**Mask aligner for research and small lots**

**Who needs it**
- Laboratories that print a few coated wafers at a time and must register each layer to the last.

**Printing**
- Wafers: SEMI M1, 150 mm, 0.675 mm thick, 57.5 mm flat. Masks: 177.8 mm square, 3 mm thick.
- Proximity gaps of 20 to 800 µm in steps of 2.5 µm or less, soft contact, and hard contact with at least 150 N. No vacuum contact.
- Wafer and mask faces must be made parallel before each print.
- Light at 365 nm: at least 10 mW/cm² over the wafer, half-angle at most 2°.
- During exposure, the viewing optics stay at least 20 mm clear of a 200 mm beam.

**Aligning and loading**
- Wafer and mask shift against each other by at least ±11 mm in X and Y and ±4° in rotation, and part by 6 mm.
- The operator sees two marks at once, 55 to 125 mm apart, up to 4 mm off the mask's centre line.
- At least 140 mm of hand room where the wafer goes in.
- 25 wafers an hour.

**Site**
- Yellow-lit clean room, 22 ±1 °C.
- At most 1.7 m wide, 1.7 m deep and 2.6 m high when not in use.
- At most 950 kg; rolls to its place, then stands level.
- 230 V single phase, at most 2.5 kW. Air at 5 bar, vacuum at -80 kPa and nitrogen, all by 6 mm tube.
- Exhaust into a 160 mm duct, below 60 °C.

**Safety and service**
- Operator shielded from UV and moving parts. Opening a guard removes the hazard behind it.
- The light source is re-centred while running, without exposing the technician.

**Making**
- 12 a year, by a precision machining and sheet-metal shop.
- No dies or moulds; machines are built up by hand.

## Design

**1. Which loads and errors matter**

Hard contact is the largest process load. Gas at 10 kPa under a 150 mm wafer gives 0.01 N/mm² × 17,670 mm² = 177 N. It pushes the mask up and the chuck down. Against that load I must hold a gap set in 2.5 µm steps, so the short path from wafer to mask, and the path from objective to wafer, decide the layout.

**2. Keep the lamp out of the measuring loop**

The lamp house could stand on the microscope uprights, which would save a frame. But it would put fans and about 1 kW of heat into the loop that compares the marks. So there are two structures on one 30 mm table plate:

- A 60 mm aluminium stage base floats on four rubber isolators. It carries the wafer stage, the mask stage and two 35 mm uprights for the microscopes.
- A frame of 40 mm slotted profile carries the lamp house and guards.

The light is collimated, so a small sideways movement of the lamp frame does not move the mask's shadow.

**3. Fold the light to fit the room**

The fly-eye integrator shows through a 50 mm opening. With a 900 mm collimating lens the half-angle is atan(25/900) = 1.6°. A straight column fails on height: lens at 1.5 m, plus 900 mm, plus roughly 750 mm to the lamp, is over 3.1 m. Four mirrors take the light up, forward, down, forward and down again, and the machine ends at 2,280 mm.

A 1 kW mercury short-arc lamp keeps the whole supply near 9 A × 230 V = 2.1 kW. The first mirror passes heat to a finned dump under the roof fan. Three fine screws under the deck centre the lamp while it burns, reached through a hand hole in the rear guard.

**4. Fine height from a coarse screw**

A stepper with a 2 mm lead and 200 steps a turn moves 10 µm a step, four times too coarse if it lifts directly. A 1:5 wedge makes that 2 µm and passes only a fifth of the contact load to the screw.

- The motor's 120 N gives 120/0.2 = 600 N of lift before friction, against 177 N of contact, 45 N from two preload springs and roughly 100 N of stage weight.
- The wedge is 42CrMo4, ground and nitrided, because four cam followers run on its ramps.
- Four posts with ball bushes keep the lift upright.
- Travel is 8 mm. The last 0.7 mm is over-travel for levelling.

**5. Make the faces parallel, then lock them**

The chuck stands on three pins in vees. As the wafer meets the mask, the pins sink into an air-filled silicone ring until the faces agree. One piston then drives three bronze shoes outward against the pins.

- Piston: 0.5 N/mm² × 1,257 mm² − 55 N of spring = 573 N.
- Each shoe, on a 22° cone at friction 0.1: 573/3/tan(27.7°) = 364 N, less 0.1 × 191 N of friction in its bore = 345 N.
- Each pin is gripped on two sides: 2 × 0.1 × 345 = 69 N. Hard contact, springs and weight ask about 64 N.

**6. Align the wafer, and only centre the mask**

Y, X and rotation stack on the lift: size 9 rails, ball screws of 1 mm lead, and a crossed roller bearing turned by an 80 mm arm. They give ±12.7 mm and ±5°.

The microscopes look along the mask's centre line. Moving each one in Y would add two more driven slides over the mask. Instead the whole mask stage moves ±5 mm by micrometer, which brings off-centre marks into view. The check below shows where this falls short.

**7. Open the mask without losing its height**

A hinged frame lifts the mask for loading. Two 20 mm cylinders give 314 N on a 37 mm arm, or 11.6 N·m. The frame, holder and mask need about 5 N·m.

Latch bolts alone would let the frame rise: a 5.96 mm bolt in a 6.2 mm hole has 0.12 mm of play each way, several times the smallest gap. So the shut frame rests on a lapped land, and vacuum in a 100 cm² pocket clamps it with 0.08 N/mm² × 10,000 mm² = 800 N. The bolts are only latches.

**8. Take the microscopes out of the beam**

Both microscopes ride on one bridge that retracts 350 mm. A 12 mm rodless cylinder at 5 bar pushes with 56 N. Whether that is gentle on a hand also depends on the moving weight and its speed, which have to be worked out before release. Parked, the foremost piece stands 174 mm behind the optical axis. Objective spacing runs from 46 to 140 mm.

**9. Guard by hazard**

Opening a front canopy door stops the drives and shuts the shutter. Vacuum, brake and lamp stay on, so a held mask is not dropped. Opening the lamp door or the mirror hatch puts out the lamp and stops the drives. But the lamp stays hot and under pressure for a while and could burst, so both need locks that hold until it has cooled. These aren't in the model yet.

**Making, at 12 a year**

- Base: sawn steel tube with 5 mm walls, 50 × 50 mm and 80 × 50 mm for the middle posts, welded, with laser-cut foot plates.
- Panels, lamp house and console: mostly 2 mm steel, laser cut and bent with one 2 mm inside radius.
- Stage and optics pieces: mostly milled 6061 aluminium, anodised. Most are flat plates and blocks.
- Chuck: milled, stress-relieved, lapped, hard-anodised and lapped again, since the coat would otherwise set its flatness. The wafer pins go in last.
- Pins, piston and shoes: turned.
- Windows and canopy doors: 5 mm UV-blocking polycarbonate, routed.
- Bought: lamp and supply, lenses, mirrors, collector, objectives, cameras, rails, bearings, motors, cylinders, valves and controls.

**Assembly**

1. Weld the base; add castors, feet and floor.
2. Screw on the table top and table plate; fit the electric and air plates.
3. On the stage base, stack wedge, lift, Y, X, rotation, levelling head and chuck. Tighten the ball bushes only once they sit on their posts.
4. Add mask stage, uprights and microscopes; lower the whole onto the isolators.
5. Erect the guard frame and deck.
6. Build and wire the optics in the open, lower the shell over them, then fit hood, hatch and door.
7. Add console and monitors; close the panels.

**Check against the brief**

- Wafer and mask: met. The mask nest is 178.5 mm, the window 156 mm.
- Gap range and step: met by travel (0 to 7.3 mm) and by the 2 µm step. Repeatability to be tested.
- Parallel faces: to be tested.
- Soft contact: to be tested.
- Hard contact, 150 N: to be tested. 177 N is an upper limit, because the chuck has no seal and gas escapes at the rim. If it falls short, the gas pressure must rise.
- Half-angle: met, 1.6°.
- Intensity: to be tested; I estimate 15 mW/cm².
- Beam clearance: met, 174 − 100 = 74 mm.
- Wafer travel: met with the mask stage centred, ±12.7 mm, ±5° and 7.3 mm of retreat. Missed in Y once the mask has been moved 4 mm to show its marks: 12.7 − 4 = 8.7 mm is left one way. The microscope slides asked for in the next point let the mask stay centred, which restores ±12.7 mm.
- Mark spacing and offset: met for two marks with the same offset, 46 to 140 mm and ±5 mm; missed if they lie 4 mm off on opposite sides. Each microscope needs its own Y slide of at least ±4 mm; room on the bridge and the stiffness lost there have to be worked out.
- Hand room: met, 168 mm over the latches at the front edge.
- 25 wafers an hour: to be tested. Powered frame and microscope moves take about 7 s of the 144 s.
- Size: met, 1,531 × 1,527 × 2,280 mm, before hoses. The monitor arm swings beyond this in use.
- Mass: estimated at 750 to 830 kg, to be weighed. At 830 kg shared evenly by four castors, each carries 208 kg of its 300 kg rating; an uneven floor can put about 415 kg on each of two, so it must roll on level floor. Castors rated for at least 950/2 = 475 kg each must replace these, or for more if weighing shows that the console shifts the load to the left. They must swing clear of the front feet; if they are taller, the feet must be too.
- Standing level: met, six adjustable feet lift the castors 10 mm clear of the floor.
- Power: met, about 2.1 kW.
- Air, vacuum and nitrogen: met, 6 mm push-in connections at the rear.
- Clean room at 22 ±1 °C: not shown. Particles must be counted at the wafer, and the drift of gap and marks over those 2 K worked out.
- Exhaust: the 160 mm socket is met. Temperature to be tested; 1,000 W in 100 m³/h adds 30 K, so about 53 °C.
- Guarding: missed at the lamp house, whose door and hatch need locks that hold until the lamp has cooled, and below the canopy. The canopy ends 1,220 mm above the floor at the sides and 1,262 mm at the front, so the mask at 974 mm and the beam above it are open to the front and sides. UV-blocking panes must close both sides and the front down to the table plate, the front ones as doors on the canopy's interlock. These must stand further forward than the canopy doors, to clear the front stopper and the micrometer knobs, and the sensor box must move inward from the left pane. Opening the doors for each wafer takes time from the 144 s. Interlocks to be tested.
- Lamp centring while lit: met, ±3 mm in one direction at a time. At full height with full x and y, one spring no longer carries its share of the weight, so play can return; longer springs must replace these.

**Weak spots**

- The stage is open below the canopy, so no operator may work at it until the lower panes are in; whoever tests it before then needs UV eye and face protection, gloves and long sleeves, and must keep out of reach while anything moves.
- The levelling brake has only about 8% in hand at friction 0.1, which is a guess, so its hold isn't shown. Test it first; if a pin slips, the piston must be wider.
- X and Y are read at the motors, so screw error must be corrected by eye at the marks. The brief sets no overlay figure; one should be measured.
- Both marks must lie at nearly the same Y, as the objectives have no separate Y travel.

The model that follows still lacks the lower panes, the stronger castors, the lamp house locks and the microscopes' Y slides. All four hold up its release: the first three because someone could be hurt, the fourth because marks and Y travel miss the brief.

design.py (build123d, millimetres) builds the pieces and their assembly, and ends with product, the parts list, where each made piece names the folder of its shop programs. Its other words: bodies: what moves as one, the first standing still; joins: how the copies of a body hold; joints: a tree, each at 0 in the pose drawn; stops: copies that meet at the end of a range; loops: pins that close a linkage; couples: gears, screws, belts and cables; followers: pushed along until they touch; springs: their two ends; order: each copy with the way it comes from, and how far; show: about six seconds of the product at work; along: threaded on before the wire is fixed; yearly: how many are made in a year; spec: the ratings, loads, sizes and flows of such a product; turn: leaves its place by turning; drives: what moves each axis; tools: tool points with their payload; unit: two parts of one bought reducer or screw; harnesses: wires and cables with their ends, holds and runs, cut to length. Part 1 of 10:

FILE: design.py
"""Floor-standing R&D mask aligner for 150 mm wafers and 7 inch masks."""
from collections import namedtuple
from functools import cache
from math import atan, atan2, ceil, cos, degrees, hypot, radians, sin, sqrt, tan

from build123d import *


UP, DOWN, RIGHT, LEFT, BACK, FRONT = (0, 0, 1), (0, 0, -1), (1, 0, 0), (-1, 0, 0), (0, 1, 0), (0, -1, 0)
SIDES = (-1, 1)
HERE = Location()
TO_FRONT, TO_RIGHT = Rot(90, 0, 0), Rot(0, 0, 90) * Rot(90, 0, 0)  # these stand a flat piece up, its z looking that way
TO_BACK, TO_LEFT = Rot(0, 0, 180) * TO_FRONT, Rot(0, 0, -90) * TO_FRONT
OVER = Rot(180, 0, 0)
CAP, BUTTON, SUNK = "ISO4762", "ISO7380", "ISO10642"

# A screw set: its seats lie on the tapped piece with z toward the head, which stands one grip off; body is what carries it.
Screws = namedtuple("Screws", "kind m length grip seats body", defaults=["frame"])
Guide = namedtuple("Guide", "width height pitch m seat top gap car_w car_l along across deep")
Slide = namedtuple("Slide", "guide length rails carriages every", defaults=[1])  # lightly loaded rails take a screw in every second hole
Motor = namedtuple("Motor", "side length pitch m deep screw_d screw_l lead axis_z nut")
DriveNut = namedtuple("DriveNut", "barrel flange flats holes")
Coil = namedtuple("Coil", "outer wire turns free length")  # a compression spring; length as fitted


def pm(half, middle=0):
    return middle - half, middle + half


def mid(span):
    return (span[0] + span[1]) / 2


def size(span):
    return span[1] - span[0]


def grid(us, vs):
    return [(u, v) for u in us for v in vs]


def oblong(us, vs, radius=0):
    return [(us[0], vs[0], radius), (us[1], vs[0], radius), (us[1], vs[1], radius), (us[0], vs[1], radius)]


def ring(radius, count, start=0):
    return [(radius * cos(a), radius * sin(a)) for a in (radians(start + 360 * k / count) for k in range(count))]


def seats(way, level, spots, *frames, along=None):
    """Places on a face that looks along way, at level on that axis; spots give the other two coordinates. Repeated in each frame."""
    k = [abs(c) for c in way].index(1)
    return [frame * Plane((*spot[:k], level, *spot[k:]), x_dir=along, z_dir=way).location for frame in frames or [HERE] for spot in spots]


def rail_holes(slide):
    count = int((slide.length - 10) // slide.guide.pitch) + 1
    return [((k - (count - 1) / 2) * slide.guide.pitch, 0) for k in range(count)]


def carriages(slide):
    return [rail * Pos(x, 0, 0) for rail in slide.rails for x in slide.carriages]


def rail_screws(slide, length, body="frame"):
    return Screws(CAP, slide.guide.m, length, slide.guide.seat, seats(UP, 0, rail_holes(slide)[::slide.every], *slide.rails), body)


def carriage_screws(slide, length, body, every=1):
    g = slide.guide
    return Screws(CAP, g.m, length, length - g.deep + 0.5, seats(UP, g.top, grid(pm(g.along / 2), pm(g.across / 2))[::every], *carriages(slide)), body)


# ---------------------------------------------------------------- standard parts
PITCH = {2.5: 0.45, 3: 0.5, 4: 0.7, 5: 0.8, 6: 1, 8: 1.25, 10: 1.5, 12: 1.75, 16: 2}
CLEAR = {2.5: 2.9, 3: 3.4, 4: 4.5, 5: 5.5, 6: 6.6, 8: 9, 10: 11}
COUNTERBORE = {3: 6, 4: 8, 5: 9.5, 6: 11, 8: 14, 10: 17.5}
CAP_HEAD = {2.5: (4.5, 2), 3: (5.5, 2.5), 4: (7, 3), 5: (8.5, 4), 6: (10, 5), 8: (13, 6), 10: (16, 8)}  # diameter, key
BUTTON_HEAD = {3: (5.7, 2), 4: (7.6, 2.5), 5: (9.5, 3), 6: (10.5, 4), 8: (14, 5)}
NUT = {4: (7, 3.2), 8: (13, 6.8), 16: (24, 14.8)}  # flats, height
CLINCH, CLINCH_H, CLINCH_SHANK_L = {4: (7.9, 5.4), 5: (8.7, 6.4)}, 2, 0.9  # self-clinching nuts: body and shank diameter
SHOULDER = {8: (13, 5.5, 6, 11), 12: (18, 8, 10, 16)}  # head diameter and height, thread and its length
GUIDE_9 = Guide(9, 6.5, 20, 3, 3, 10, 2, 20, 28.9, 10, 15, 3)
GUIDE_9_LONG = GUIDE_9._replace(car_l=39.9, along=16)
GUIDE_12 = Guide(12, 8, 25, 3, 3.5, 13, 3, 27, 34.7, 15, 20, 3.5)
GUIDE_15 = Guide(15, 15, 60, 4, 9.7, 28, 4.3, 34, 61.4, 26, 26, 5)
EDGE_W, DIAGONAL = 4, 3  # a plate that only presses down on four carriages has two screws in each, on a diagonal
SHEET, BEND_R = 2, 2
DOOR_T = 3  # doors stand this far proud, as their hinges are stepped
HINGE_SIZE, HINGE_AXIS, HINGE_GAP, HINGE_HOLE_X, HINGE_HOLES_Y = 60, 8, 2, 20, pm(18)
DOOR_SWING, LATCH_STEM, STRIP_W, STRIP_T = 110, 6, 30, 4
PULL, PULL_CUT = (125, 80), (104, 58)
FAN_SIDE, FAN_T, FAN_BORE, FAN_HOLES = 120, 38, 115.6, grid(pm(52.5), pm(52.5))
STOP_PIN_D, STOP_PIN_L, PRESS = 6, 24, 0.02  # dowels are pressed into holes reamed this much under
PIN_HOLE = STOP_PIN_D - PRESS
ELBOW_AXIS, ELBOW_REACH, INLET_AXIS, INLET_REACH = 4.5, 5, 13, 9
PORT_STEM, FITTING_L, THROTTLE_L = 3.5, 15, 24  # M5 fittings for 4 mm tube

# ---------------------------------------------------------------- base
BASE_W, BASE_D, BASE_Z = 950, 1500, (112, 680)
TUBE, TUBE_WALL, TUBE_R, MID_POST_W = 50, 5, 7.5, 80
SIDE_RAIL_X, SIDE_RAIL_L, CROSS_RAIL_L = (BASE_W - TUBE) / 2, BASE_D - TUBE, BASE_W - 2 * TUBE
MID_Y, REAR_Y = (BASE_D + TUBE) / 2, BASE_D - TUBE / 2
RAIL_Z = (BASE_Z[0] + TUBE / 2, BASE_Z[1] - TUBE / 2)
CROSS_RAIL_Y = (TUBE / 2, 400, MID_Y, 1130, REAR_Y)  # inner rails
FLOOR_Z, POST_L = BASE_Z[0] + TUBE, size(BASE_Z) - 2 * TUBE
SIDE_RAILS, TOP_SIDE_RAILS = ([Pos(x, MID_Y, z) for x in pm(SIDE_RAIL_X)] for z in RAIL_Z)
CROSS_RAILS = [Pos(0, y, z) for z in RAIL_Z for y in CROSS_RAIL_Y]
POSTS = [Pos(s * (SIDE_RAIL_X - TUBE), TUBE / 2, FLOOR_Z) for s in SIDES] + [Pos(s * SIDE_RAIL_X, 1.5 * TUBE, FLOOR_Z) * Rot(0, 0, 90 * s) for s in SIDES]
MID_POSTS = [Pos(s * SIDE_RAIL_X, MID_Y, FLOOR_Z) * Rot(0, 0, 90 * s) for s in SIDES]
REAR_POSTS = [Pos(-SIDE_RAIL_X, REAR_Y, FLOOR_Z) * Rot(0, 0, 180), Pos(SIDE_RAIL_X, REAR_Y, FLOOR_Z) * Rot(0, 0, 90)]
CORNER_COVERS = [Pos(-CROSS_RAIL_L / 2, TUBE, BASE_Z[0]) * Rot(0, 0, 180), Pos(CROSS_RAIL_L / 2, TUBE, BASE_Z[0]) * Rot(0, 0, -90)]

FOOT_PLATE_T, FOOT_INSET, CORNER_PLATE = 15, 70, 185
FOOT_X, FOOT_Y, FOOT_PLATE_Z = BASE_W / 2 - FOOT_INSET, (FOOT_INSET, 855, REAR_Y), BASE_Z[0] - FOOT_PLATE_T
MID_PLATE_XY, REAR_PLATE_XY = ((-30, FOOT_INSET), (-120, 28)), ((-115, 45), (-170, 24))  # about their feet
FEET = seats(UP, 0, grid(pm(FOOT_X), FOOT_Y))
FRONT_PLATES, MID_PLATES, REAR_PLATES = ([Pos(s * FOOT_X, y, BASE_Z[0] - FOOT_PLATE_T / 2) * Rot(0, 90 - 90 * s, 0) for s in SIDES] for y in FOOT_Y)
CASTORS = seats(UP, FOOT_PLATE_Z, grid(pm(330), (144, 1350)), along=RIGHT)
CASTOR_STEM, CASTOR_WHEEL_D, CASTOR_AXLE = 14, 65, Pos(0, 20, -54.5) * TO_RIGHT

RECESS, PANEL_FLANGE, PANEL_GAP = 10, 38, 2
END_BAY_W, REAR_BAY_W, SIDE_BAY_W = CROSS_RAIL_L - 2 * TUBE, CROSS_RAIL_L, (SIDE_RAIL_L - 2 * TUBE - MID_POST_W) / 2
BAY_Z = mid(BASE_Z)
FRONT_BAY, REAR_BAY = Pos(0, RECESS, BAY_Z) * TO_FRONT, Pos(0, BASE_D - RECESS, BAY_Z) * TO_BACK  # on the panel's recessed face
SIDE_BAYS = [Pos(s * (BASE_W / 2 - RECESS), y, BAY_Z) * turn for s, turn in ((-1, TO_LEFT), (1, TO_RIGHT)) for y in pm((SIDE_BAY_W + MID_POST_W) / 2, MID_Y)]
PANEL_SCREWS_V, PULL_V, SIDE_PULLS_U, FRONT_PULL_U = (-189, 152), -80, pm(177), -200
FRONT_PULL, SIDE_PULLS = FRONT_BAY * Pos(FRONT_PULL_U, PULL_V), [bay * Pos(u, PULL_V) for bay in SIDE_BAYS for u in SIDE_PULLS_U]
FRONT_DOOR_W, FRONT_DOOR_H, FRONT_DOOR_RIM = 288, 378, 27
FRONT_DOOR = FRONT_BAY * Pos(186, -37)
FRONT_HINGES = [FRONT_DOOR * Pos(FRONT_DOOR_W / 2 + HINGE_GAP, v) for v in pm(158)]
FRONT_STRIP, FRONT_STRIP_L = FRONT_DOOR * Pos(FRONT_DOOR_W / 2 + HINGE_GAP + HINGE_HOLE_X, 0, -SHEET), 372  # behind the panel
FRONT_LATCH = FRONT_DOOR * Pos(-FRONT_DOOR_W / 2 - 40, -8)
FRONT_LEVER = [(-36, 0, 8), (28, -32, 8), (48, -32, 4), (48, 32, 4), (28, 32, 8)]

TABLE_TOP_T = 10
TABLE_Z = BASE_Z[1] + TABLE_TOP_T
TABLE_TOP, FLOOR = Pos(0, 0, BASE_Z[1]), Pos(0, 0, FLOOR_Z)
FLOOR_X, FLOOR_Y, FLOOR_T, FLOOR_LIFT_SPOTS = pm(370), (14, BASE_D - 14), 5, grid(pm(340), (90, BASE_D - 90))
RAIL_SCREWS_X = pm(300)
TABLE_PLATE_W, TABLE_PLATE_Y, TABLE_PLATE_T, TABLE_LIFT_X = 750, (70, 1320), 30, pm(255)
TABLE_PLATE = Pos(0, 0, TABLE_Z)
PLATE_Z = TABLE_Z + TABLE_PLATE_T
CABLE_HOLE_D, TABLE_CABLE_HOLES = 80, [(-120, 900), (120, 900), (-260, 1200)]
GROMMET, GROMMET_D = Pos(-401, 545, TABLE_Z), 42  # behind the console
TABLE_GROMMETS, BARB_ROOM = seats(UP, PLATE_Z, TABLE_CABLE_HOLES), 2  # a grommet's barbs pass the upper plate and snap behind the lower
SHELF_X, SHELF_Y, SHELF_T = (-955, -405), (45, 490), 6
SHELF = Pos(SHELF_X[0], SHELF_Y[0], TABLE_Z)
GUSSET_L, GUSSET_TAPER, GUSSET_DEPTH = -BASE_W / 2 - SHELF_X[0], 340, (22, 56)
GUSSETS = [SHELF * Pos(0, y, 0) * TO_FRONT for y in (12, size(SHELF_Y) - 6)]

# ---------------------------------------------------------------- electrics and pneumatics in the base
EQUIPMENT_Z, PLATE_FLANGE = FLOOR_Z + FLOOR_T, 60
ELECTRIC_W, ELECTRIC_H = 600, 440
ELECTRIC_PLATE = Pos(230, 1132, EQUIPMENT_Z + ELECTRIC_H / 2) * TO_RIGHT
DIN_L, DIN_V, DIN_HOLES = 560, (150, -105), grid(pm(200), [0])
DIN_RAILS = [ELECTRIC_PLATE * Pos(0, v) for v in DIN_V]
RAIL_STRIPS, RAIL_STRIP_L = [ELECTRIC_PLATE * Pos(u, mid(DIN_V), -SHEET) for u, _ in DIN_HOLES], 285  # behind the plate
WIRE_DUCT, WIRE_DUCT_W, WIRE_DUCT_H, DUCT_BEAD = ELECTRIC_PLATE * Pos(0, 30), 60, 120, (0.6, 3)
# width, height, depth, height of the front, depth of the shoulders, levels of terminals
DIN_SIZES = {"End stop": (9.5, 45, 30, 30, 22, 1), "Main breaker": (35.6, 85, 68, 45, 44, 1), "Control breaker": (17.8, 85, 68, 45, 44, 1),
             "Contactor": (45, 85, 97, 51, 68, 3), "Power supply": (85, 125, 128, 110, 115, 1), "Safety relay": (45, 99, 110, 60, 85, 3),
             "Mains row": (62.5, 48, 42, 33, 31, 3), "Fuse row": (99.5, 48, 42, 33, 31, 3), "Terminal row": (99.5, 48, 42, 33, 31, 3),
             "Controller": (130, 100, 70, 60, 55, 3), "IO module": (70, 100, 70, 60, 55, 3), "Motor driver": (30, 100, 80, 70, 65, 1)}
# 230 V ends at the mains row; a safety relay stands between it and the 24 V rows
DIN_ROWS = (["End stop", "Main breaker", "Control breaker", "Control breaker", "Contactor", "Power supply", "Mains row", "Safety relay", "Fuse row", "Terminal row", "End stop"],
            ["End stop", "Controller", "IO module", *["Motor driver"] * 8, "Safety relay", "End stop"])
DIN_START, DUCT_PITCH, WAY_PITCH, LEVEL_PITCH = -254.5, 15, 6.2, 8
DIN_DEVICES = [(name, rail * Pos(DIN_START + sum(DIN_SIZES[n][0] for n in row[:k]) + DIN_SIZES[name][0] / 2, 0, 2))
               for rail, row in zip(DIN_RAILS, DIN_ROWS) for k, name in enumerate(row)]
LAMP_SUPPLY, LAMP_SUPPLY_SIZE = Pos(-180, 1132, EQUIPMENT_Z), (343, 483, 178)
COMPUTER, COMPUTER_SIZE = Pos(-210, 420, EQUIPMENT_Z), (260, 300, 110)
EAR = 18  # mounting ears of boxed units


def ear_holes(box):
    return grid(pm(box[0] / 2 - 15) if box[0] > 100 else [0], pm((box[1] + EAR) / 2))


AIR_W, AIR_H = 300, 400
AIR_PLATE = Pos(186, 130, EQUIPMENT_Z + AIR_H / 2) * TO_FRONT
GAUGES, REGULATORS = ([AIR_PLATE * Pos(u, v) for u in (-80, 0, 80)] for v in (150, 80))
G_EIGHTH, G_PITCH, REGULATOR_NECK, GLAND_D, BULKHEAD_D, BUTTON_D = 9.73, 0.907, 28, 20, 14, 22
REGULATOR_L, REGULATOR_PORTS = 45, {"in": (-11, -6), "out": (11, -6), "gauge": (0, 11)}
REGULATOR_TUBES = {"Air regulator": (G_EIGHTH, 6, 4), "Levelling regulator": (4, 4, 4), "Nitrogen regulator": (G_EIGHTH, 4)}
FILTER_SEAT, FILTER_L = seats(DOWN, -REGULATOR_L, [REGULATOR_PORTS["in"]])[0], 55
LINE_FILTERS = [regulator * FILTER_SEAT for regulator in REGULATORS[::2]]
MANIFOLD, MANIFOLD_SIZE, VALVE_PITCH, VALVE_COUNT, AIR_VALVES = AIR_PLATE * Pos(0, -70), (220, 50, 20), 22, 9, 5
VALVES = [MANIFOLD * Pos((k - (VALVE_COUNT - 1) / 2) * VALVE_PITCH, 0, MANIFOLD_SIZE[2]) for k in range(VALVE_COUNT)]
VALVE_HOLES, VALVE_PORTS, EXHAUST_PORT, VALVE_H = [(-5, -19), (5, 19)], grid([0], (-9, 0, 9)), (5, -12), 24  # ports B, P, A and R
AIR_INLET, VACUUM_INLET = (seats(way, way[0] * MANIFOLD_SIZE[0] / 2, [(0, MANIFOLD_SIZE[2] / 2)], MANIFOLD, along=DOWN)[0] for way in (LEFT, RIGHT))
NITROGEN_INLET = seats(DOWN, -MANIFOLD_SIZE[2], [(0, 0)], VALVES[AIR_VALVES])[0]  # feeds the valve between the air and the vacuum gallery
GALLERY_D, GALLERIES, INLET_WAYS = 8, [(AIR_INLET, 114), (VACUUM_INLET, 70)], [MANIFOLD * Pos(u, 0) for u in pm(MANIFOLD_SIZE[0] / 2 + INLET_AXIS)]
EXHAUST_D, EXHAUST_L, EXHAUST_Z = 4.2, 118, 4.5
SILENCER = seats(LEFT, -MANIFOLD_SIZE[0] / 2, [(EXHAUST_PORT[1], EXHAUST_Z)], MANIFOLD)[0]
# air supply; wafer, mask and frame vacuum
PRESSURE_SWITCHES, PRESSURE_SWITCH_L = seats(DOWN, -MANIFOLD_SIZE[2], VALVE_PORTS[1:2], VALVES[2]) + seats(DOWN, -MANIFOLD_SIZE[2], VALVE_PORTS[2:], *VALVES[AIR_VALVES + 1:]), 26
UPPER_OUTLETS, LOWER_OUTLETS = (seats(way, way[1] * MANIFOLD_SIZE[1] / 2, [(0, -MANIFOLD_SIZE[2] / 2)], *valves, along=RIGHT) for way, valves in ((BACK, VALVES), (FRONT, VALVES[:1])))
MANIFOLD_FITTINGS = [*UPPER_OUTLETS, *LOWER_OUTLETS, NITROGEN_INLET]
HOSE_SLOTS_V = (-85, 82)
BASE_FAN = REAR_BAY * Pos(180, 120, -SHEET) * OVER
MAINS_GLAND, ISOLATOR = REAR_BAY * Pos(-330, -170), REAR_BAY * Pos(-100, 140)
BULKHEADS = [REAR_BAY * Pos(u, -170) for u in (-120, -80, -40)]  # air, vacuum, nitrogen: 6 mm push-in

# ---------------------------------------------------------------- stage base; from here on, sizes count from the optical axis and the stage base's top
AXIS_Y, ISOLATOR_D, ISOLATOR_H = 400, 60, 20
STAGE_W, STAGE_Y, STAGE_T = 564, (-210, 400), 60  # rear end
STAGE_Z = PLATE_Z + ISOLATOR_H + STAGE_T
STAGE = Pos(0, AXIS_Y, STAGE_Z)
STAGE_LIFT_X, STAGE_LIFT_Y = pm(205), (-105, 150)
ISOLATOR_SPOTS = grid(pm(175), (-180, 340))
ISOLATORS = seats(UP, -STAGE_T - ISOLATOR_H, ISOLATOR_SPOTS, STAGE)
STOPPER_W, STOPPER_T, STOPPER_H, STOPPER_OFF, STOPPER_Y, BUFFER_Z, BUFFER = 95, 20, 75, 27, 22, 50, (25, 15)
STOPPERS = [Pos(x, AXIS_Y + y, PLATE_Z) * Rot(0, 0, angle) for x, y, angle in (
    (0, STAGE_Y[0] - STOPPER_OFF, 0), (STAGE_W / 2 + STOPPER_OFF, STOPPER_Y, 90), (0, STAGE_Y[1] + STOPPER_OFF, 180), (-STAGE_W / 2 - STOPPER_OFF, STOPPER_Y, 270))]
BUFFERS = seats(BACK, STOPPER_T / 2, [(0, BUFFER_Z)], *STOPPERS)
JUNCTION_BOX, JUNCTION_BOX_SIZE = Pos(-330, 322, PLATE_Z), (84, 60, 110)

# ---------------------------------------------------------------- screw drives
SMALL_MOTOR = Motor(28, 45, 23, 2.5, 3.5, 6, 82, 1, 15, DriveNut(12, 24, 16, grid([0], pm(9))))  # flanged ball nut 0601
Z_MOTOR = Motor(42.3, 34, 31, 3, 4.5, 8, 120, 2, 35, DriveNut(10.2, 21.5, 12.5, grid([0], pm(8))))
PILOT_D, NUT_FLANGE_T, NUT_PLAY = 22, 3.5, 0.3
BRACKET_T, BRACKET_W, BRACKET_H, BRACKET_HOLES = 9, 44, 30, pm(18)
NUT_BLOCK_T, KIT_OFFSET, TAB_HOLES, TAB_END, TAB_T = 16, 23, grid(pm(4), [29]), 34, 8
SLIDE_T, LEAD_NOTCH = 8, 8
LAYER = GUIDE_9.top + SLIDE_T
# A drive stands on the plate under its slide: origin under the motor's face, x along the screw; side says where the slide lies, turn where the lead leaves.
Kit = namedtuple("Kit", "name at nut side on way turn", defaults=[0])


def screw_axis(at, motor, along=0):
    return at * Pos(along, 0, motor.axis_z) * Rot(0, 90, 0)


def motor_place(kit):
    return screw_axis(kit.at, SMALL_MOTOR) * Rot(0, 0, kit.turn)


def nut_bracket_place(kit):
    return kit.at * Pos(kit.nut, 0, 0) * Rot(0, 0, 90 - 90 * kit.side)


def motor_holes(motor):
    return grid(pm(motor.pitch / 2), pm(motor.pitch / 2))


def kit_screws(kit):
    return {f"{kit.name} motor": Screws(CAP, 2.5, 12, BRACKET_T, seats(UP, 0, motor_holes(SMALL_MOTOR), screw_axis(kit.at, SMALL_MOTOR)), kit.on),
            f"{kit.name} bracket": Screws(CAP, 3, 30, 24, seats(UP, 0, grid([BRACKET_T / 2], BRACKET_HOLES), kit.at), kit.on),
            f"{kit.name} nut": Screws(CAP, 3, 10, NUT_FLANGE_T, seats(DOWN, -NUT_BLOCK_T / 2, SMALL_MOTOR.nut.holes, screw_axis(kit.at, SMALL_MOTOR, kit.nut)), kit.name),
            f"{kit.name} tab": Screws(CAP, 3, 10, 4.5, seats(UP, LAYER, TAB_HOLES, nut_bracket_place(kit)), kit.name)}


# ---------------------------------------------------------------- wedge lift
ALONG_Y = Rot(0, 0, 90)
WEDGE_X, WEDGE_HALF, WEDGE_T, RAMP_W, RAMP_Z, WEDGE_SLOPE = (-83, 62), 145, 10, 30, 37, 0.2
LIFT_TRAVEL = (-7, 1)
WEDGE_TRAVEL = (-LIFT_TRAVEL[1] / WEDGE_SLOPE, -LIFT_TRAVEL[0] / WEDGE_SLOPE)
WEDGE = STAGE * Pos(0, 0, GUIDE_12.top)
WEDGE_SLIDE = Slide(GUIDE_12, 170, [STAGE * Pos(0, y, 0) for y in pm(80)], pm(45, -mid(WEDGE_TRAVEL)), every=2)
WEDGE_PIN = STAGE * Pos(0, -35, 0)
LIMIT_SENSOR, FORK_SIZE, FORK_GAP, FORK_FOOT_T, FORK_HOLES = STAGE * Pos(-100, 15, 0), (7, 26, 15), (5, 9), 3, grid([-7.5], pm(9.5))
FLAG, FLAG_X, FLAG_W, FLAG_T, FLAG_DROP = LIMIT_SENSOR * Pos(0, 0, GUIDE_12.top + WEDGE_T), (1 - WEDGE_TRAVEL[1], 42), 16, 1, 15
VANE_END = -WEDGE_TRAVEL[0] - 1  # the vane leaves the sensor's beam 1 before either stop
Z_DRIVE, Z_NUT, Z_BRACKET, Z_NUT_BLOCK_SIZE = STAGE * Pos(160, 0, 0) * Rot(0, 0, 180), 106, (10, 70, 58), (44, 25)
Z_NUT_BLOCK, Z_MOTOR_PLACE = Z_DRIVE * Pos(Z_NUT, 0, GUIDE_12.top + WEDGE_T), screw_axis(Z_DRIVE, Z_MOTOR) * Rot(0, 0, -90)
LIFT_Z, LIFT_T, CHEEK_X, CHEEK_T, CHEEK_GAP = 60, 12, (-95, 75), 15, 1.5
LIFT_TOP = LIFT_Z + LIFT_T
LIFT_TABLE = STAGE * Pos(0, 0, LIFT_Z)
CHEEKS = [LIFT_TABLE * Pos(0, y, 0) for y in pm(WEDGE_HALF - CHEEK_T / 2)]
ROLLER_D = 13
ROLLER_SPOTS = [(x, RAMP_Z + WEDGE_SLOPE * x + ROLLER_D / 2 * hypot(1, WEDGE_SLOPE)) for x in pm(40)]
ROLLERS = seats(BACK, CHEEK_T - WEDGE_HALF, ROLLER_SPOTS, STAGE) + seats(FRONT, WEDGE_HALF - CHEEK_T, ROLLER_SPOTS, STAGE)
GUIDE_POST_D, GUIDE_POST_L, POST_SEAT, POST_STUD = 12, 80, 8, 13
BUSH_D, BUSH_Z, BUSH_HOLES = 21, (-51, 6), grid([0], pm(16))
GUIDE_POSTS = seats(UP, 0, grid(pm(127), pm(123)), STAGE, along=RIGHT)
BUSHES = [post * Pos(0, 0, LIFT_TOP) for post in GUIDE_POSTS]  # they settle on their posts before their screws are tightened from above
PRELOAD_RODS, PRELOAD_SPRING = seats(UP, 0, [(-127, -70), (127, 70)], STAGE), Coil(12, 1.2, 11, 48, 32)  # 21 N each

# ---------------------------------------------------------------- Y, X and theta
XY_TRAVEL, THETA_TRAVEL, THETA_ARM = pm(12.7), pm(5), 80
TANGENT_TRAVEL = pm(7.1)
Y_PLATE, X_PLATE = (STAGE * Pos(0, 0, LIFT_TOP + GUIDE_9.top + k * LAYER) for k in (0, 1))
Y_TOP, X_TOP = LIFT_TOP + LAYER, LIFT_TOP + 2 * LAYER
Y_PLATE_XY, X_PLATE_XY, SLIDER_XY = (pm(90), (-122, 75)), (pm(70), (-75, 148)), (pm(15), (-12, 22))
Y_SLIDE = Slide(GUIDE_9, 135, [STAGE * Pos(x, 0, LIFT_TOP) * ALONG_Y for x in pm(60)], pm(35), every=2)
X_SLIDE = Y_SLIDE._replace(rails=[STAGE * Pos(0, y, Y_TOP) for y in pm(58)])
TANGENT_SLIDE = Slide(GUIDE_9, 55, [STAGE * Pos(0, THETA_ARM, X_TOP)], [0])
SLIDER = TANGENT_SLIDE.rails[0] * Pos(0, 0, GUIDE_9.top)
Y_PIN, X_PIN = STAGE * Pos(-30, 0, LIFT_TOP) * ALONG_Y, STAGE * Pos(0, 0, Y_TOP)
TANGENT_PINS = [TANGENT_SLIDE.rails[0] * Pos(x, 15, 0) for x in pm(SLIDER_XY[0][1] + TANGENT_TRAVEL[1] + STOP_PIN_D / 2)]
PIN_DEPTH, NUT_MID = 7, 50
STAGE_KITS = [Kit("y axis", STAGE * Pos(Y_PLATE_XY[0][1] + KIT_OFFSET, -NUT_MID, LIFT_TOP) * ALONG_Y, NUT_MID, 1, "z lift", 1, -90),
              Kit("x axis", STAGE * Pos(-NUT_MID, X_PLATE_XY[1][0] - KIT_OFFSET, Y_TOP), NUT_MID, 1, "y axis", 1),
              Kit("tangent", STAGE * Pos(NUT_MID, THETA_ARM + SLIDER_XY[1][1] + KIT_OFFSET, X_TOP) * Rot(0, 0, 180), NUT_MID, 1, "x axis", -1, -90)]
BEARING_BORE, BEARING_D, BEARING_T, BEARING_TRACK = 55, 120, 15, 85
INNER_RING_HOLES, OUTER_RING_HOLES = ring(32.5, 8), ring(52.5, 8)
THETA_BEARING, THETA_TABLE = STAGE * Pos(0, 0, X_TOP), STAGE * Pos(0, 0, X_TOP + BEARING_T)
FORK_HALF, PLUNGER_L, PLUNGER_OUT = 12, 9, 0.4
PLUNGER = seats(RIGHT, STOP_PIN_D / 2, [(THETA_ARM, 8)], THETA_TABLE)[0]  # presses the tangent pin against the fork's other prong

# ---------------------------------------------------------------- levelling head and chuck
HEAD_D, THETA_T, THETA_BOSS, PIN_BLOCK_T = 130, 12, (76, 4), 20
HEAD_Z = X_TOP + BEARING_T + THETA_T
PIN_BLOCK = STAGE * Pos(0, 0, HEAD_Z)
PIN_R, PIN_D, PIN_TIP_R, PIN_ANGLES, AIR_TUBE_D = 50, 8, 3, (90, 210, 330), 6
LEVEL_Z, LEVEL_D, LEVEL_T, VEE_DEPTH, LEVEL_TILT, LEVEL_TWIST = HEAD_Z + PIN_BLOCK_T + 2, 140, 8, 3, 0.5, 0.25
PIN_TIP_Z = LEVEL_Z + VEE_DEPTH - PIN_TIP_R * sqrt(2)
LEVEL_PINS = [PIN_BLOCK * Rot(0, 0, a) * Pos(PIN_R, 0, 0) for a in PIN_ANGLES]
HOLD_DOWN_SPOTS, HOLD_DOWN_SPRING, HOLD_DOWN_Z = ring(PIN_R, 3, 30), Coil(6.8, 0.6, 6, 13, 10), 8  # 2.4 N each
HOLD_DOWN_SPRINGS = seats(UP, HOLD_DOWN_Z, HOLD_DOWN_SPOTS, PIN_BLOCK)
PISTON_D, PISTON_Z, CONE_R, CONE_ANGLE, CONE_END, SHOE_D, SHOE_Z = 40, (9, 16), 13, 22, 1.5, 6, 5  # the cone is greased; the spring frees it even dry
PISTON_MOUTH_D, PISTON_LEAD_IN = PISTON_D + 1, (8.2, 9.7)  # the O-ring passes the shoes' holes free, and is squeezed only beyond them
SHOES = [PIN_BLOCK * Rot(0, 0, a) * Pos(CONE_R, 0, SHOE_Z) * Rot(0, 90, 0) for a in PIN_ANGLES]  # at 5 bar each presses its pin with 360 N
BRAKE_SPRING = Coil(14, 1.6, 3, 17, 11.5)  # 55 N
LEVEL_PLATE, CHUCK = STAGE * Pos(0, 0, LEVEL_Z), STAGE * Pos(0, 0, LEVEL_Z + LEVEL_T)
CHUCK_D, CHUCK_T, CHUCK_GROOVES = 160, 8, (20, 42, 64)  # for proximity, soft and hard contact: nothing on it stands above the wafer
TWEEZER_W, TWEEZER_Y, TWEEZER_DEPTH = 24, -67.5, 3  # a slot at the front reaches 7.5 under the wafer
CHUCK_FEED, TUBE_FEED, FEED_SEAL, PORT_FLAT = Rot(0, 0, 195), Rot(0, 0, 160), (5, 1), 0.5
VACUUM_GROOVE, CHUCK_SPOKES = (2, 0.5), [CHUCK_FEED, CHUCK_FEED * ALONG_Y]  # the straight grooves pass between the screws, which would let air in
CHUCK_PORT = seats(RIGHT, LEVEL_D / 2 - PORT_FLAT, [(0, LEVEL_T / 2)], LEVEL_PLATE * CHUCK_FEED, along=DOWN)[0]  # vacuum and nitrogen
BRAKE_PORT = seats(LEFT, PORT_FLAT - HEAD_D / 2, [(0, PISTON_Z[1])], PIN_BLOCK, along=DOWN)[0]
AIR_TUBE, TUBE_STEM = PIN_BLOCK * Pos(0, 0, -AIR_TUBE_D / 2), HEAD_D / 2 + 1
TUBE_UNION, BARB_L = AIR_TUBE * TUBE_FEED * Pos(TUBE_STEM, 0, 0) * Rot(0, 90, 0), 8
CHUCK_TOP = LEVEL_Z + LEVEL_T + CHUCK_T
WAFER_D, WAFER_T, WAFER_FLAT = 150, 0.675, 57.5  # SEMI M1
FLAT_Y = sqrt(WAFER_D ** 2 - WAFER_FLAT ** 2) / 2
WAFER_PIN_D, WAFER_PIN_H = 2, 0.45
WAFER_PINS = grid(pm(22), [FLAT_Y + WAFER_PIN_D / 2]) + [(-(WAFER_D + WAFER_PIN_D) / 2, 0)]  # the flat banks on two at the rear, the rim on one at the left
MASK_SIDE, MASK_T, MASK_Z = 177.8, 3, 174
GAP = MASK_Z - CHUCK_TOP - WAFER_T

# ---------------------------------------------------------------- mask stage
MASK_POST_X, MASK_POST_Y, MASK_POST_W, MASK_POST_CHAMFER, MASK_POST_L = 185, pm(135), 50, 8, 103
MASK_POSTS = seats(UP, 0, grid(pm(MASK_POST_X), MASK_POST_Y), STAGE, along=RIGHT)
MASK_BEAM_W, MASK_BEAM_Y, MASK_BEAM_T = 50, (-165, 230), 15
MASK_BEAMS = [STAGE * Pos(x, 0, MASK_POST_L) for x in pm(MASK_POST_X)]
MASK_BEAM_TOP = MASK_POST_L + MASK_BEAM_T
MASK_GUIDE = Slide(GUIDE_12, 50, [STAGE * Pos(x, y, MASK_BEAM_TOP) * ALONG_Y for x, y in grid(pm(MASK_POST_X), (-60, 100))], [0])
MASK_PINS = [STAGE * Pos(x, 160, MASK_BEAM_TOP) * ALONG_Y for x in pm(MASK_POST_X)]
MASK_SLIDE_Z, MASK_SLIDE_T, MASK_SLIDE_Y, MASK_SLIDE_HALF, MASK_TRAVEL = MASK_BEAM_TOP + GUIDE_12.top, 24, (-173, 185), 205, pm(5)
MASK_SLIDE = STAGE * Pos(0, 0, MASK_SLIDE_Z)
MICROMETER_X, MICROMETER_Y, MICROMETER_Z, MICROMETER_REACH, MICROMETER_PITCH, LUG_T, LUG_END = 228, -158, 143, 43, 0.5, 16, 245
ANVIL_Y = MICROMETER_Y + MICROMETER_REACH
MICROMETERS = [STAGE * Pos(x, MICROMETER_Y, MICROMETER_Z) * TO_FRONT for x in pm(MICROMETER_X)]
MICROMETER_BRACKET = STAGE * Pos(-MASK_POST_X, MICROMETER_Y + LUG_T / 2, MASK_BEAM_TOP)
BLOCK_HOLES, BLOCK_H = grid(pm(14), [0]), 37
RETURN_SPRING, SPRING_POCKET = Coil(12, 1.4, 13, 49, 35), 3  # 30 N
SPRING_SEATS = [STAGE * Pos(x, MASK_BEAM_Y[1] - LUG_T / 2, MASK_BEAM_TOP) for x in pm(MASK_POST_X)]
RETURN_SPRINGS = seats(BACK, MASK_SLIDE_Y[1] - SPRING_POCKET, grid(pm(MASK_POST_X), [MICROMETER_Z]), STAGE) + seats(BACK, ANVIL_Y + LUG_T - SPRING_POCKET, [(MICROMETER_X, MICROMETER_Z)], STAGE)
SPRING_LUG_Y = ANVIL_Y + LUG_T + RETURN_SPRING.length - 2 * SPRING_POCKET
TURNTABLE_GAP, TURNTABLE_T, TURNTABLE_HALF, OPENING_D, MASK_TURN = 1, 12, 168, 215, pm(1.3)
TURNTABLE_Z = MASK_SLIDE_Z + MASK_SLIDE_T + TURNTABLE_GAP
TURNTABLE, TURNTABLE_TOP = STAGE * Pos(0, 0, TURNTABLE_Z), TURNTABLE_Z + TURNTABLE_T
RING_BORE, RING_D, RING_H, RING_LAND, BOND_GAP = 250, 266, 8, 2, 0.04  # the turntable's preloaded four-point bearing takes lift, side load and tilt without play
SPIGOT_D, SPIGOT_H, RING_SEAT_D = RING_BORE - BOND_GAP, TURNTABLE_GAP + RING_H, RING_D + BOND_GAP
MASK_BEARING = TURNTABLE * Pos(0, 0, -SPIGOT_H)
KEEPER_R, KEEPER_L = 156, 6  # the keepers end the turn; their heads run clear
KEEPERS = [TURNTABLE * Rot(0, 0, a) * Pos(0, KEEPER_R, -TURNTABLE_GAP) for a in pm(90)]
FINGER, FINGER_W, FINGER_H = TURNTABLE * Pos(MICROMETER_X, ANVIL_Y + LUG_T / 2, 0), 30, 22
FRAME_HALF, FRAME_Y, FRAME_Z, FRAME_T, FRAME_OPENING, FRAME_SWING = 150, (-140, 168), 170, 17, 206, 40
MASK_FRAME = STAGE * Pos(0, 0, FRAME_Z)
# The shut frame lies on a lapped U-shaped land. Vacuum in the land's 100 cm2 pocket clamps it on the turntable with 800 N, against 180 N of hard contact.
LAND_H, LAND_X, LAND_Y, LAND_BAR, LAND_RIM, LAND_POCKET = FRAME_Z - TURNTABLE_TOP, (116, 140), (-132, 95), 15, 3, 1
CLAMP_HOLE = (-mid(LAND_X), 40)
CLAMP_PORT = seats(LEFT, -TURNTABLE_HALF, [(CLAMP_HOLE[1], TURNTABLE_T / 2)], TURNTABLE, along=BACK)[0]
PIVOT_Y, PIVOT_Z, PIVOT_L, HINGE_BLOCK = 160, FRAME_Z + FRAME_T / 2, 16, (15, 40, 22)
PIVOT_HOLE = 8.1  # leaves the frame free to settle on its land
PIVOTS = seats(LEFT, -FRAME_HALF, [(PIVOT_Y, PIVOT_Z)], STAGE) + seats(RIGHT, FRAME_HALF, [(PIVOT_Y, PIVOT_Z)], STAGE)
HINGE_BLOCKS = [STAGE * Pos(x, PIVOT_Y, TURNTABLE_TOP) for x in pm(FRAME_HALF + 0.05 + HINGE_BLOCK[0] / 2)]
LIFT_X, LIFT_Y, LIFT_ARM, LIFT_STROKE = 135, 125, 37, 25
LIFT_CYLINDER_SPOTS, LIFT_CYLINDER_HOLES = grid(pm(LIFT_X), [LIFT_Y]), ring(18, 2, 45)
LIFT_RISE = LIFT_ARM * sin(radians(FRAME_SWING))  # the stroke's end stops the open frame; under the shut frame the pistons stand 1.2 off the bottom
# A slotted yoke on each rod drives a pin of the frame both ways, and puts no side load on the rod
LIFT_PIN_D, LIFT_PIN_L, LIFT_PIN_HOLE_L, ROD_END, ROD_STUD = 6, 24, 28, 2, 8
LIFT_PINS = [seat for way in (LEFT, RIGHT) for seat in seats(way, way[0] * FRAME_HALF, [(PIVOT_Y - LIFT_ARM, PIVOT_Z)], STAGE)]
LIFT_YOKE_T, LIFT_YOKE_Y, LIFT_YOKE_H, YOKE_SLOT_Y, YOKE_WINDOW_Y = 10, (-10, 15), 28, (-6, 11), (102, 145)
LIFT_CYLINDERS = seats(UP, 0, LIFT_CYLINDER_SPOTS, TURNTABLE, along=RIGHT)
LIFT_PORTS_Z = (-47, -9)  # the upper port breathes, as the frame's weight brings the rod back
LIFT_PORTS = seats(BACK, 18, [(0, LIFT_PORTS_Z[0])], *LIFT_CYLINDERS, along=DOWN)
LOCK_STROKE, LOCK_H, LOCK_HOLES = 10, 22, grid(pm(10), [-15])
LOCKS = [STAGE * Pos(x, FRAME_Y[0] - 2, TURNTABLE_TOP) for x in pm(110)]
LOCK_PORT = (-6, LOCK_H / 2)
LOCK_PORTS = [seats(way, way[0] * 16, [LOCK_PORT], lock)[0] for way, lock in zip((LEFT, RIGHT), LOCKS)]
LOCK_HOLE = 6.2  # the bolts latch the frame without lifting it off its land
FRAME_GRIP = MASK_FRAME * Pos(0, FRAME_Y[0], FRAME_T / 2) * TO_FRONT
HOLDER_SIDE, HOLDER_T, NEST_SIDE, NEST_DEPTH, WINDOW_D, MASK_GROOVE = 236, 12, 178.5, 1.5, 156, (82, 85)
MASK_HOLDER = STAGE * Pos(0, 0, MASK_Z + MASK_T - NEST_DEPTH)
LEDGE = MASK_Z + MASK_T - NEST_DEPTH - FRAME_Z
HOLDER_LAND, HOLDER_RELIEF, HOLDER_CORNER, KEY_CORNER = 3, 1.5, 6, 20  # a short land locates the holder, and one large corner lets it in one way only
NEST_PIN_D = 3
NEST_PINS = grid(pm(55), [(MASK_SIDE + NEST_PIN_D) / 2]) + [(-(MASK_SIDE + NEST_PIN_D) / 2, 0)]
# Two sprung catches keep the mask if its vacuum fails. Their knobs are pressed and turned to free it, and lift the holder out.
CLIP_SPOTS, CLIP_REACH, CLIP_W, CLIP_Z, CLIP_STEM_D, CLIP_STEM_TOP, KNOB_NECK = [(-94, -75), (94, 75)], 8, 9, (-2.5, -0.3), 6, 5, 11
CLIP_SPRING, CLIP_SPRING_Z = Coil(6.8, 0.7, 5, 13, 10), 6  # 5.5 N each
MASK_CLIPS = [MASK_HOLDER * Pos(*spot) * Rot(0, 0, angle) for spot, angle in zip(CLIP_SPOTS, (180, 0))]
CLIP_SPRINGS, CLIP_KNOBS = ([clip * Pos(0, 0, z) for clip in MASK_CLIPS] for z in (CLIP_SPRING_Z, CLIP_STEM_TOP + KNOB_NECK))
THUMB_SPOTS = grid(pm(110), [0])
MASK_PORT = seats(UP, HOLDER_T, [(60, mid(MASK_GROOVE))], MASK_HOLDER, along=BACK)[0]

# ---------------------------------------------------------------- uprights and retract slide
UPRIGHT_T, UPRIGHT_H, UPRIGHT_FRONT, UPRIGHT_NOSE, THROAT_Z, THROAT_R = 35, 530, -20, (-215, 393), 305, 55
UPRIGHT_HOLE_D, UPRIGHT_HOLES = 95, grid((53, 189, 325), (155, 346)) + [(-83, 447)]
UPRIGHT_WINDOW, ACCESSORY_HOLES = ((15, 225), (26, 80)), grid(pm(25, 143), pm(25, 250))
UPRIGHTS = [STAGE * Pos(x, 0, 0) for x in pm((STAGE_W - UPRIGHT_T) / 2)]
INNER_HALF = STAGE_W / 2 - UPRIGHT_T
BACK_PLATE_T, BACK_PLATE_H = 20, 180
BACK_PLATE = STAGE * Pos(0, STAGE_Y[1] - BACK_PLATE_T / 2, 0)
BEAM_W, BEAM_T, BEAM_Y = 80, 25, (UPRIGHT_NOSE[0], 580)  # beams and all on them
TOP_BEAMS, BEAM_TOP = [STAGE * Pos(x, 0, UPRIGHT_H) for x in pm((STAGE_W - BEAM_W) / 2)], UPRIGHT_H + BEAM_T
TIE_W, TIE_T = 40, 20
TIE_BAR = STAGE * Pos(0, BEAM_Y[0] + TIE_W / 2, UPRIGHT_H)
RETRACT, RETRACT_RAIL_X, BRIDGE_HALF, BRIDGE_Y, BRIDGE_T = 350, 222, 242, (35, 185), 15
RETRACT_MID = mid(BRIDGE_Y) + RETRACT / 2
RETRACT_SLIDE = Slide(GUIDE_15, 520, [STAGE * Pos(x, RETRACT_MID, BEAM_TOP) * ALONG_Y for x in pm(RETRACT_RAIL_X)], pm(44, -RETRACT / 2), every=2)
BRIDGE_Z = BEAM_TOP + GUIDE_15.top
BRIDGE = STAGE * Pos(0, 0, BRIDGE_Z)
RODLESS, RODLESS_L, RODLESS_H = STAGE * Pos(-264, RETRACT_MID, BEAM_TOP), RETRACT + 160, 30
RODLESS_SLIDER, SLIDER_TOP, SLIDER_HOLES = RODLESS * Pos(0, -RETRACT / 2, 0), GUIDE_15.top + BRIDGE_T, grid([0], pm(15))
LINK, LINK_REACH, LINK_T = RODLESS_SLIDER * Pos(0, 0, SLIDER_TOP), 36, 6
RODLESS_PORTS = seats(BACK, RODLESS_L / 2, grid(pm(7), [14]), RODLESS, along=UP)
THROTTLES = LIFT_PORTS + RODLESS_PORTS  # they meter the air both in and out: 2 s for the frame, 1.5 s for the microscopes
REED_L, REED_D = 22, 4
REEDS = seats(LEFT, -15, grid(pm(RETRACT / 2), [11]), RODLESS, along=FRONT)
LIFT_REEDS = [seats(way, way[0] * 18, [(0, z - 42)], cylinder, along=DOWN)[0] for way, z, cylinder in zip((LEFT, RIGHT), (0, LIFT_STROKE), LIFT_CYLINDERS)]  # frame shut, frame open
ABSORBER_REACH, STOP_BLOCK = 15, (40, 20, 46)
ABSORBER_Z = GUIDE_15.top + BRIDGE_T / 2
STOP_BLOCKS = [STAGE * Pos(-RETRACT_RAIL_X, y, BEAM_TOP) * Rot(0, 0, angle) for y, angle in ((BRIDGE_Y[0] - ABSORBER_REACH, 0), (BRIDGE_Y[1] + RETRACT + ABSORBER_REACH, 180))]
ABSORBERS = [place * Pos(0, 0, ABSORBER_Z) * TO_BACK for place in STOP_BLOCKS]

# ---------------------------------------------------------------- microscopes
SCOPE_HALF, SCOPE_CHEEK_T, SCOPE_ARM_Z, SCOPE_ARM_FRONT = 137, 10, (212, 305), -135
SCOPE_CHEEKS = [STAGE * Pos(x, 0, 0) for x in pm(SCOPE_HALF + SCOPE_CHEEK_T / 2)]
NOSE_Y, NOSE_Z, NOSE_CHAMFER, NOSE_NOTCH = (-176, -115), (205, 305), 40, 58
NOSE = STAGE * Pos(0, NOSE_Y[0], NOSE_Z[0])
SCOPE_HANDLE_PITCH = 96
SCOPE_HANDLES = [STAGE * Pos(s * (SCOPE_HALF + SCOPE_CHEEK_T), -8, 228) * turn for s, turn in ((-1, TO_LEFT), (1, TO_RIGHT))]
SCOPE_X, SCOPE_TRAVEL, FOCUS_TRAVEL = 60, (-10, 37), pm(5)  # travel counts inward; with the power off, the motor's detent torque holds the focus
WORKING_DISTANCE, OBJECTIVE_L, OBJECTIVE_THREAD, TUBE_THREAD, C_MOUNT, LIGHT_THREAD = 34, 61, (26, 0.706), (32, 0.75), (25.4, 0.794), (16, 1)
PRISM_Z, PRISM_HALF, PRISM_BACK, PRISM_H, CUBE, CUBE_Z = MASK_Z + WORKING_DISTANCE + OBJECTIVE_L, 20, 26, 45, 20, 11
SCOPE_TUBE_D, SCOPE_TUBE_L = 36, 100
SCOPES = [STAGE * Pos(s * SCOPE_X, 0, PRISM_Z) for s in SIDES]
ILLUMINATORS = [scope * Pos(0, -PRISM_HALF, CUBE_Z + CUBE / 2) * TO_FRONT for scope in SCOPES]
LAMP_HEAD_W, LAMP_HEAD_Y, LAMP_HEAD_Z = 38, (-17, 60), (54, 90)  # the LED stands in a finned head, over a folding mirror
# behind the prism blocks
SADDLE_Y, SADDLE_Z, SADDLE_OUT = PRISM_BACK + LAYER, (280, 400), 65
SCOPE_BEAM_Y, SCOPE_BEAM_Z, SCOPE_BEAM_T = SADDLE_Y + LAYER, (230, 400), 15
FOCUS_Z, FOCUS_PLATE_Z = 347.5, (17, 116)
UPWARD = TO_FRONT * ALONG_Y
FOCUS_PLATES = [scope * Pos(0, PRISM_BACK + SLIDE_T, 0) * TO_FRONT for scope in SCOPES]
SADDLES = [STAGE * Pos(s * SCOPE_X, SADDLE_Y + SLIDE_T, SADDLE_Z[0]) * TO_FRONT for s in SIDES]
SCOPE_BEAM = STAGE * Pos(0, SCOPE_BEAM_Y, SCOPE_BEAM_Z[0]) * TO_FRONT
SPACING_SLIDE = Slide(GUIDE_9, 215, [STAGE * Pos(0, SCOPE_BEAM_Y, z) * TO_FRONT for z in (295, 370)], pm(SCOPE_X + 20), every=2)
FOCUS_SLIDES = [Slide(GUIDE_9_LONG, 55, [STAGE * Pos(s * SCOPE_X, SADDLE_Y, FOCUS_Z) * UPWARD], [0]) for s in SIDES]
SPACING_PINS = [STAGE * Pos(s * 82, SCOPE_BEAM_Y, 332) * TO_FRONT * Rot(0, 0, 90 + 90 * s) for s in SIDES]
FOCUS_PINS = [STAGE * Pos(s * (SCOPE_X - 14), SADDLE_Y, FOCUS_Z) * UPWARD for s in SIDES]
HANDS = ("left", "right")
SCOPE_KITS = [Kit(f"{hand} scope", STAGE * Pos(s * 90, SCOPE_BEAM_Y, SADDLE_Z[0] - KIT_OFFSET) * TO_FRONT * Rot(0, 0, 90 + 90 * s), 38, -s, "retract", 1, 90 * s) for s, hand in zip(SIDES, HANDS)]
SCOPE_KITS += [Kit(f"{hand} focus", STAGE * Pos(s * (SCOPE_X + PRISM_HALF + KIT_OFFSET), SADDLE_Y, FOCUS_Z + NUT_MID) * TO_FRONT * Rot(0, 0, -90), NUT_MID, -s, f"{hand} scope", -1)
               for s, hand in zip(SIDES, HANDS)]
KITS = STAGE_KITS + SCOPE_KITS
YOKE, YOKE_W, YOKE_H = STAGE * Pos(0, -100, 397), 56, 114
BOARD, BOARD_R, BOARD_HOLES, BOARD_SPACER = (150, 56, 1.6), 2, grid(pm(70), pm(22)), 8
LIGHT_BOARD, STANDOFF_D = YOKE * Pos(0, 0, BOARD_SPACER), 4.2
CHAIN_W, CHAIN_H, CHAIN_ROOM, CHAIN_R, CHAIN_PITCH, CHAIN_LINKS, CHAIN_END = 48, 23, (37, 18), 48, 31, 6, 30  # drag chain and its carriers
CHAIN_WALL, CHAIN_HOLES, CHAIN_X, STRAP_Z, STRAP_W = (CHAIN_H - CHAIN_ROOM[1]) / 2, grid([-CHAIN_END / 2], pm(14)), 195, 515, 65
CABLE_STRAP = STAGE * Pos(0, BRIDGE_Y[1], STRAP_Z)
CHAIN_HEAD = CABLE_STRAP * Pos(CHAIN_X, 5, 0) * Rot(0, 0, -90) * OVER  # both ends' x points to the bend
CHAIN = CHAIN_HEAD * Pos(-CHAIN_LINKS * CHAIN_PITCH, 0, 2 * CHAIN_R + CHAIN_H) * OVER


def cheek_seats(spots):
    return seats(LEFT, -SCOPE_HALF, spots, STAGE) + seats(RIGHT, SCOPE_HALF, spots, STAGE)

# ---------------------------------------------------------------- guard frame of 40 mm profile, slot 8; sizes count from the floor and the base's front again
PROFILE, SLOT_LIP, CORE_D, CORE_THREAD_L, KEY_HOLE_D = 40, 4.5, 6.8, 20, 7
HALF_SLOT = [(4.1, 20), (4.1, 15.5), (10, 15.5), (10, 13), (5, 7.8)]
HALF_PROFILE, GUARD_HALF = PROFILE / 2, TABLE_PLATE_W / 2
GUARD_X, GUARD_INNER = GUARD_HALF - HALF_PROFILE, GUARD_HALF - PROFILE
CANOPY_FRONT, GUARD_FRONT, GUARD_REAR = 160, 590, TABLE_PLATE_Y[1]
GUARD_TOP, CANOPY_RAIL_Z, MID_RAIL_Z = 1475, 1240, 1185

TOP_RAIL_Z, BOTTOM_RAIL_Z = GUARD_TOP - HALF_PROFILE, PLATE_Z + HALF_PROFILE
CANOPY_POST_Y, WIDE_POST_Y, GUARD_POST_Y = CANOPY_FRONT + HALF_PROFILE, GUARD_FRONT + PROFILE, GUARD_REAR - HALF_PROFILE
TRANSOM_Y = (CANOPY_POST_Y, 700, 1250)  # those under the deck
CANOPY_BAY_Y, GUARD_BAY_Y = (CANOPY_FRONT + PROFILE, GUARD_FRONT), (WIDE_POST_Y + PROFILE, GUARD_REAR - PROFILE)
GUARD_Z = (PLATE_Z + PROFILE, GUARD_TOP - PROFILE)
CANOPY_Z, LOWER_BAY_Z, UPPER_BAY_Z = (CANOPY_RAIL_Z + HALF_PROFILE, GUARD_Z[1]), (GUARD_Z[0], MID_RAIL_Z - HALF_PROFILE), (MID_RAIL_Z + HALF_PROFILE, GUARD_Z[1])
Member = namedtuple("Member", "places length cores", defaults=[(0,)])


def guard_rails(ys, z):
    return Member(seats(BACK, ys[0], grid(pm(GUARD_X), [z]), along=RIGHT), size(ys))


def guard_posts(y, zs, *cores):
    return Member(seats(UP, zs[0], grid(pm(GUARD_X), [y]), along=RIGHT), size(zs), *cores)


def core_screws(member, *ends):
    """Screws in a profile's cores, whose heads lie in the slot of the profile that it meets."""
    return Screws(BUTTON, 8, 20, SLOT_LIP, [seat for place in member.places for way in ends for seat in seats(way, member.length * (way == UP), grid([0], member.cores), place)])


TOP_RAIL, BOTTOM_RAIL = guard_rails((CANOPY_FRONT, GUARD_REAR), TOP_RAIL_Z), guard_rails((GUARD_FRONT, GUARD_REAR), BOTTOM_RAIL_Z)
CANOPY_RAIL, MID_RAIL = guard_rails((CANOPY_FRONT, GUARD_FRONT), CANOPY_RAIL_Z), guard_rails(GUARD_BAY_Y, MID_RAIL_Z)
CANOPY_POST, WIDE_POST, GUARD_POST = guard_posts(CANOPY_POST_Y, CANOPY_Z), guard_posts(WIDE_POST_Y, GUARD_Z, pm(HALF_PROFILE)), guard_posts(GUARD_POST_Y, GUARD_Z)
TRANSOM = Member(seats(RIGHT, -GUARD_INNER, grid(TRANSOM_Y, [TOP_RAIL_Z]), along=BACK), 2 * GUARD_INNER)


def both_sides(x, y, z):
    return [Pos(-x, y, z) * TO_LEFT, Pos(x, y, z) * TO_RIGHT]
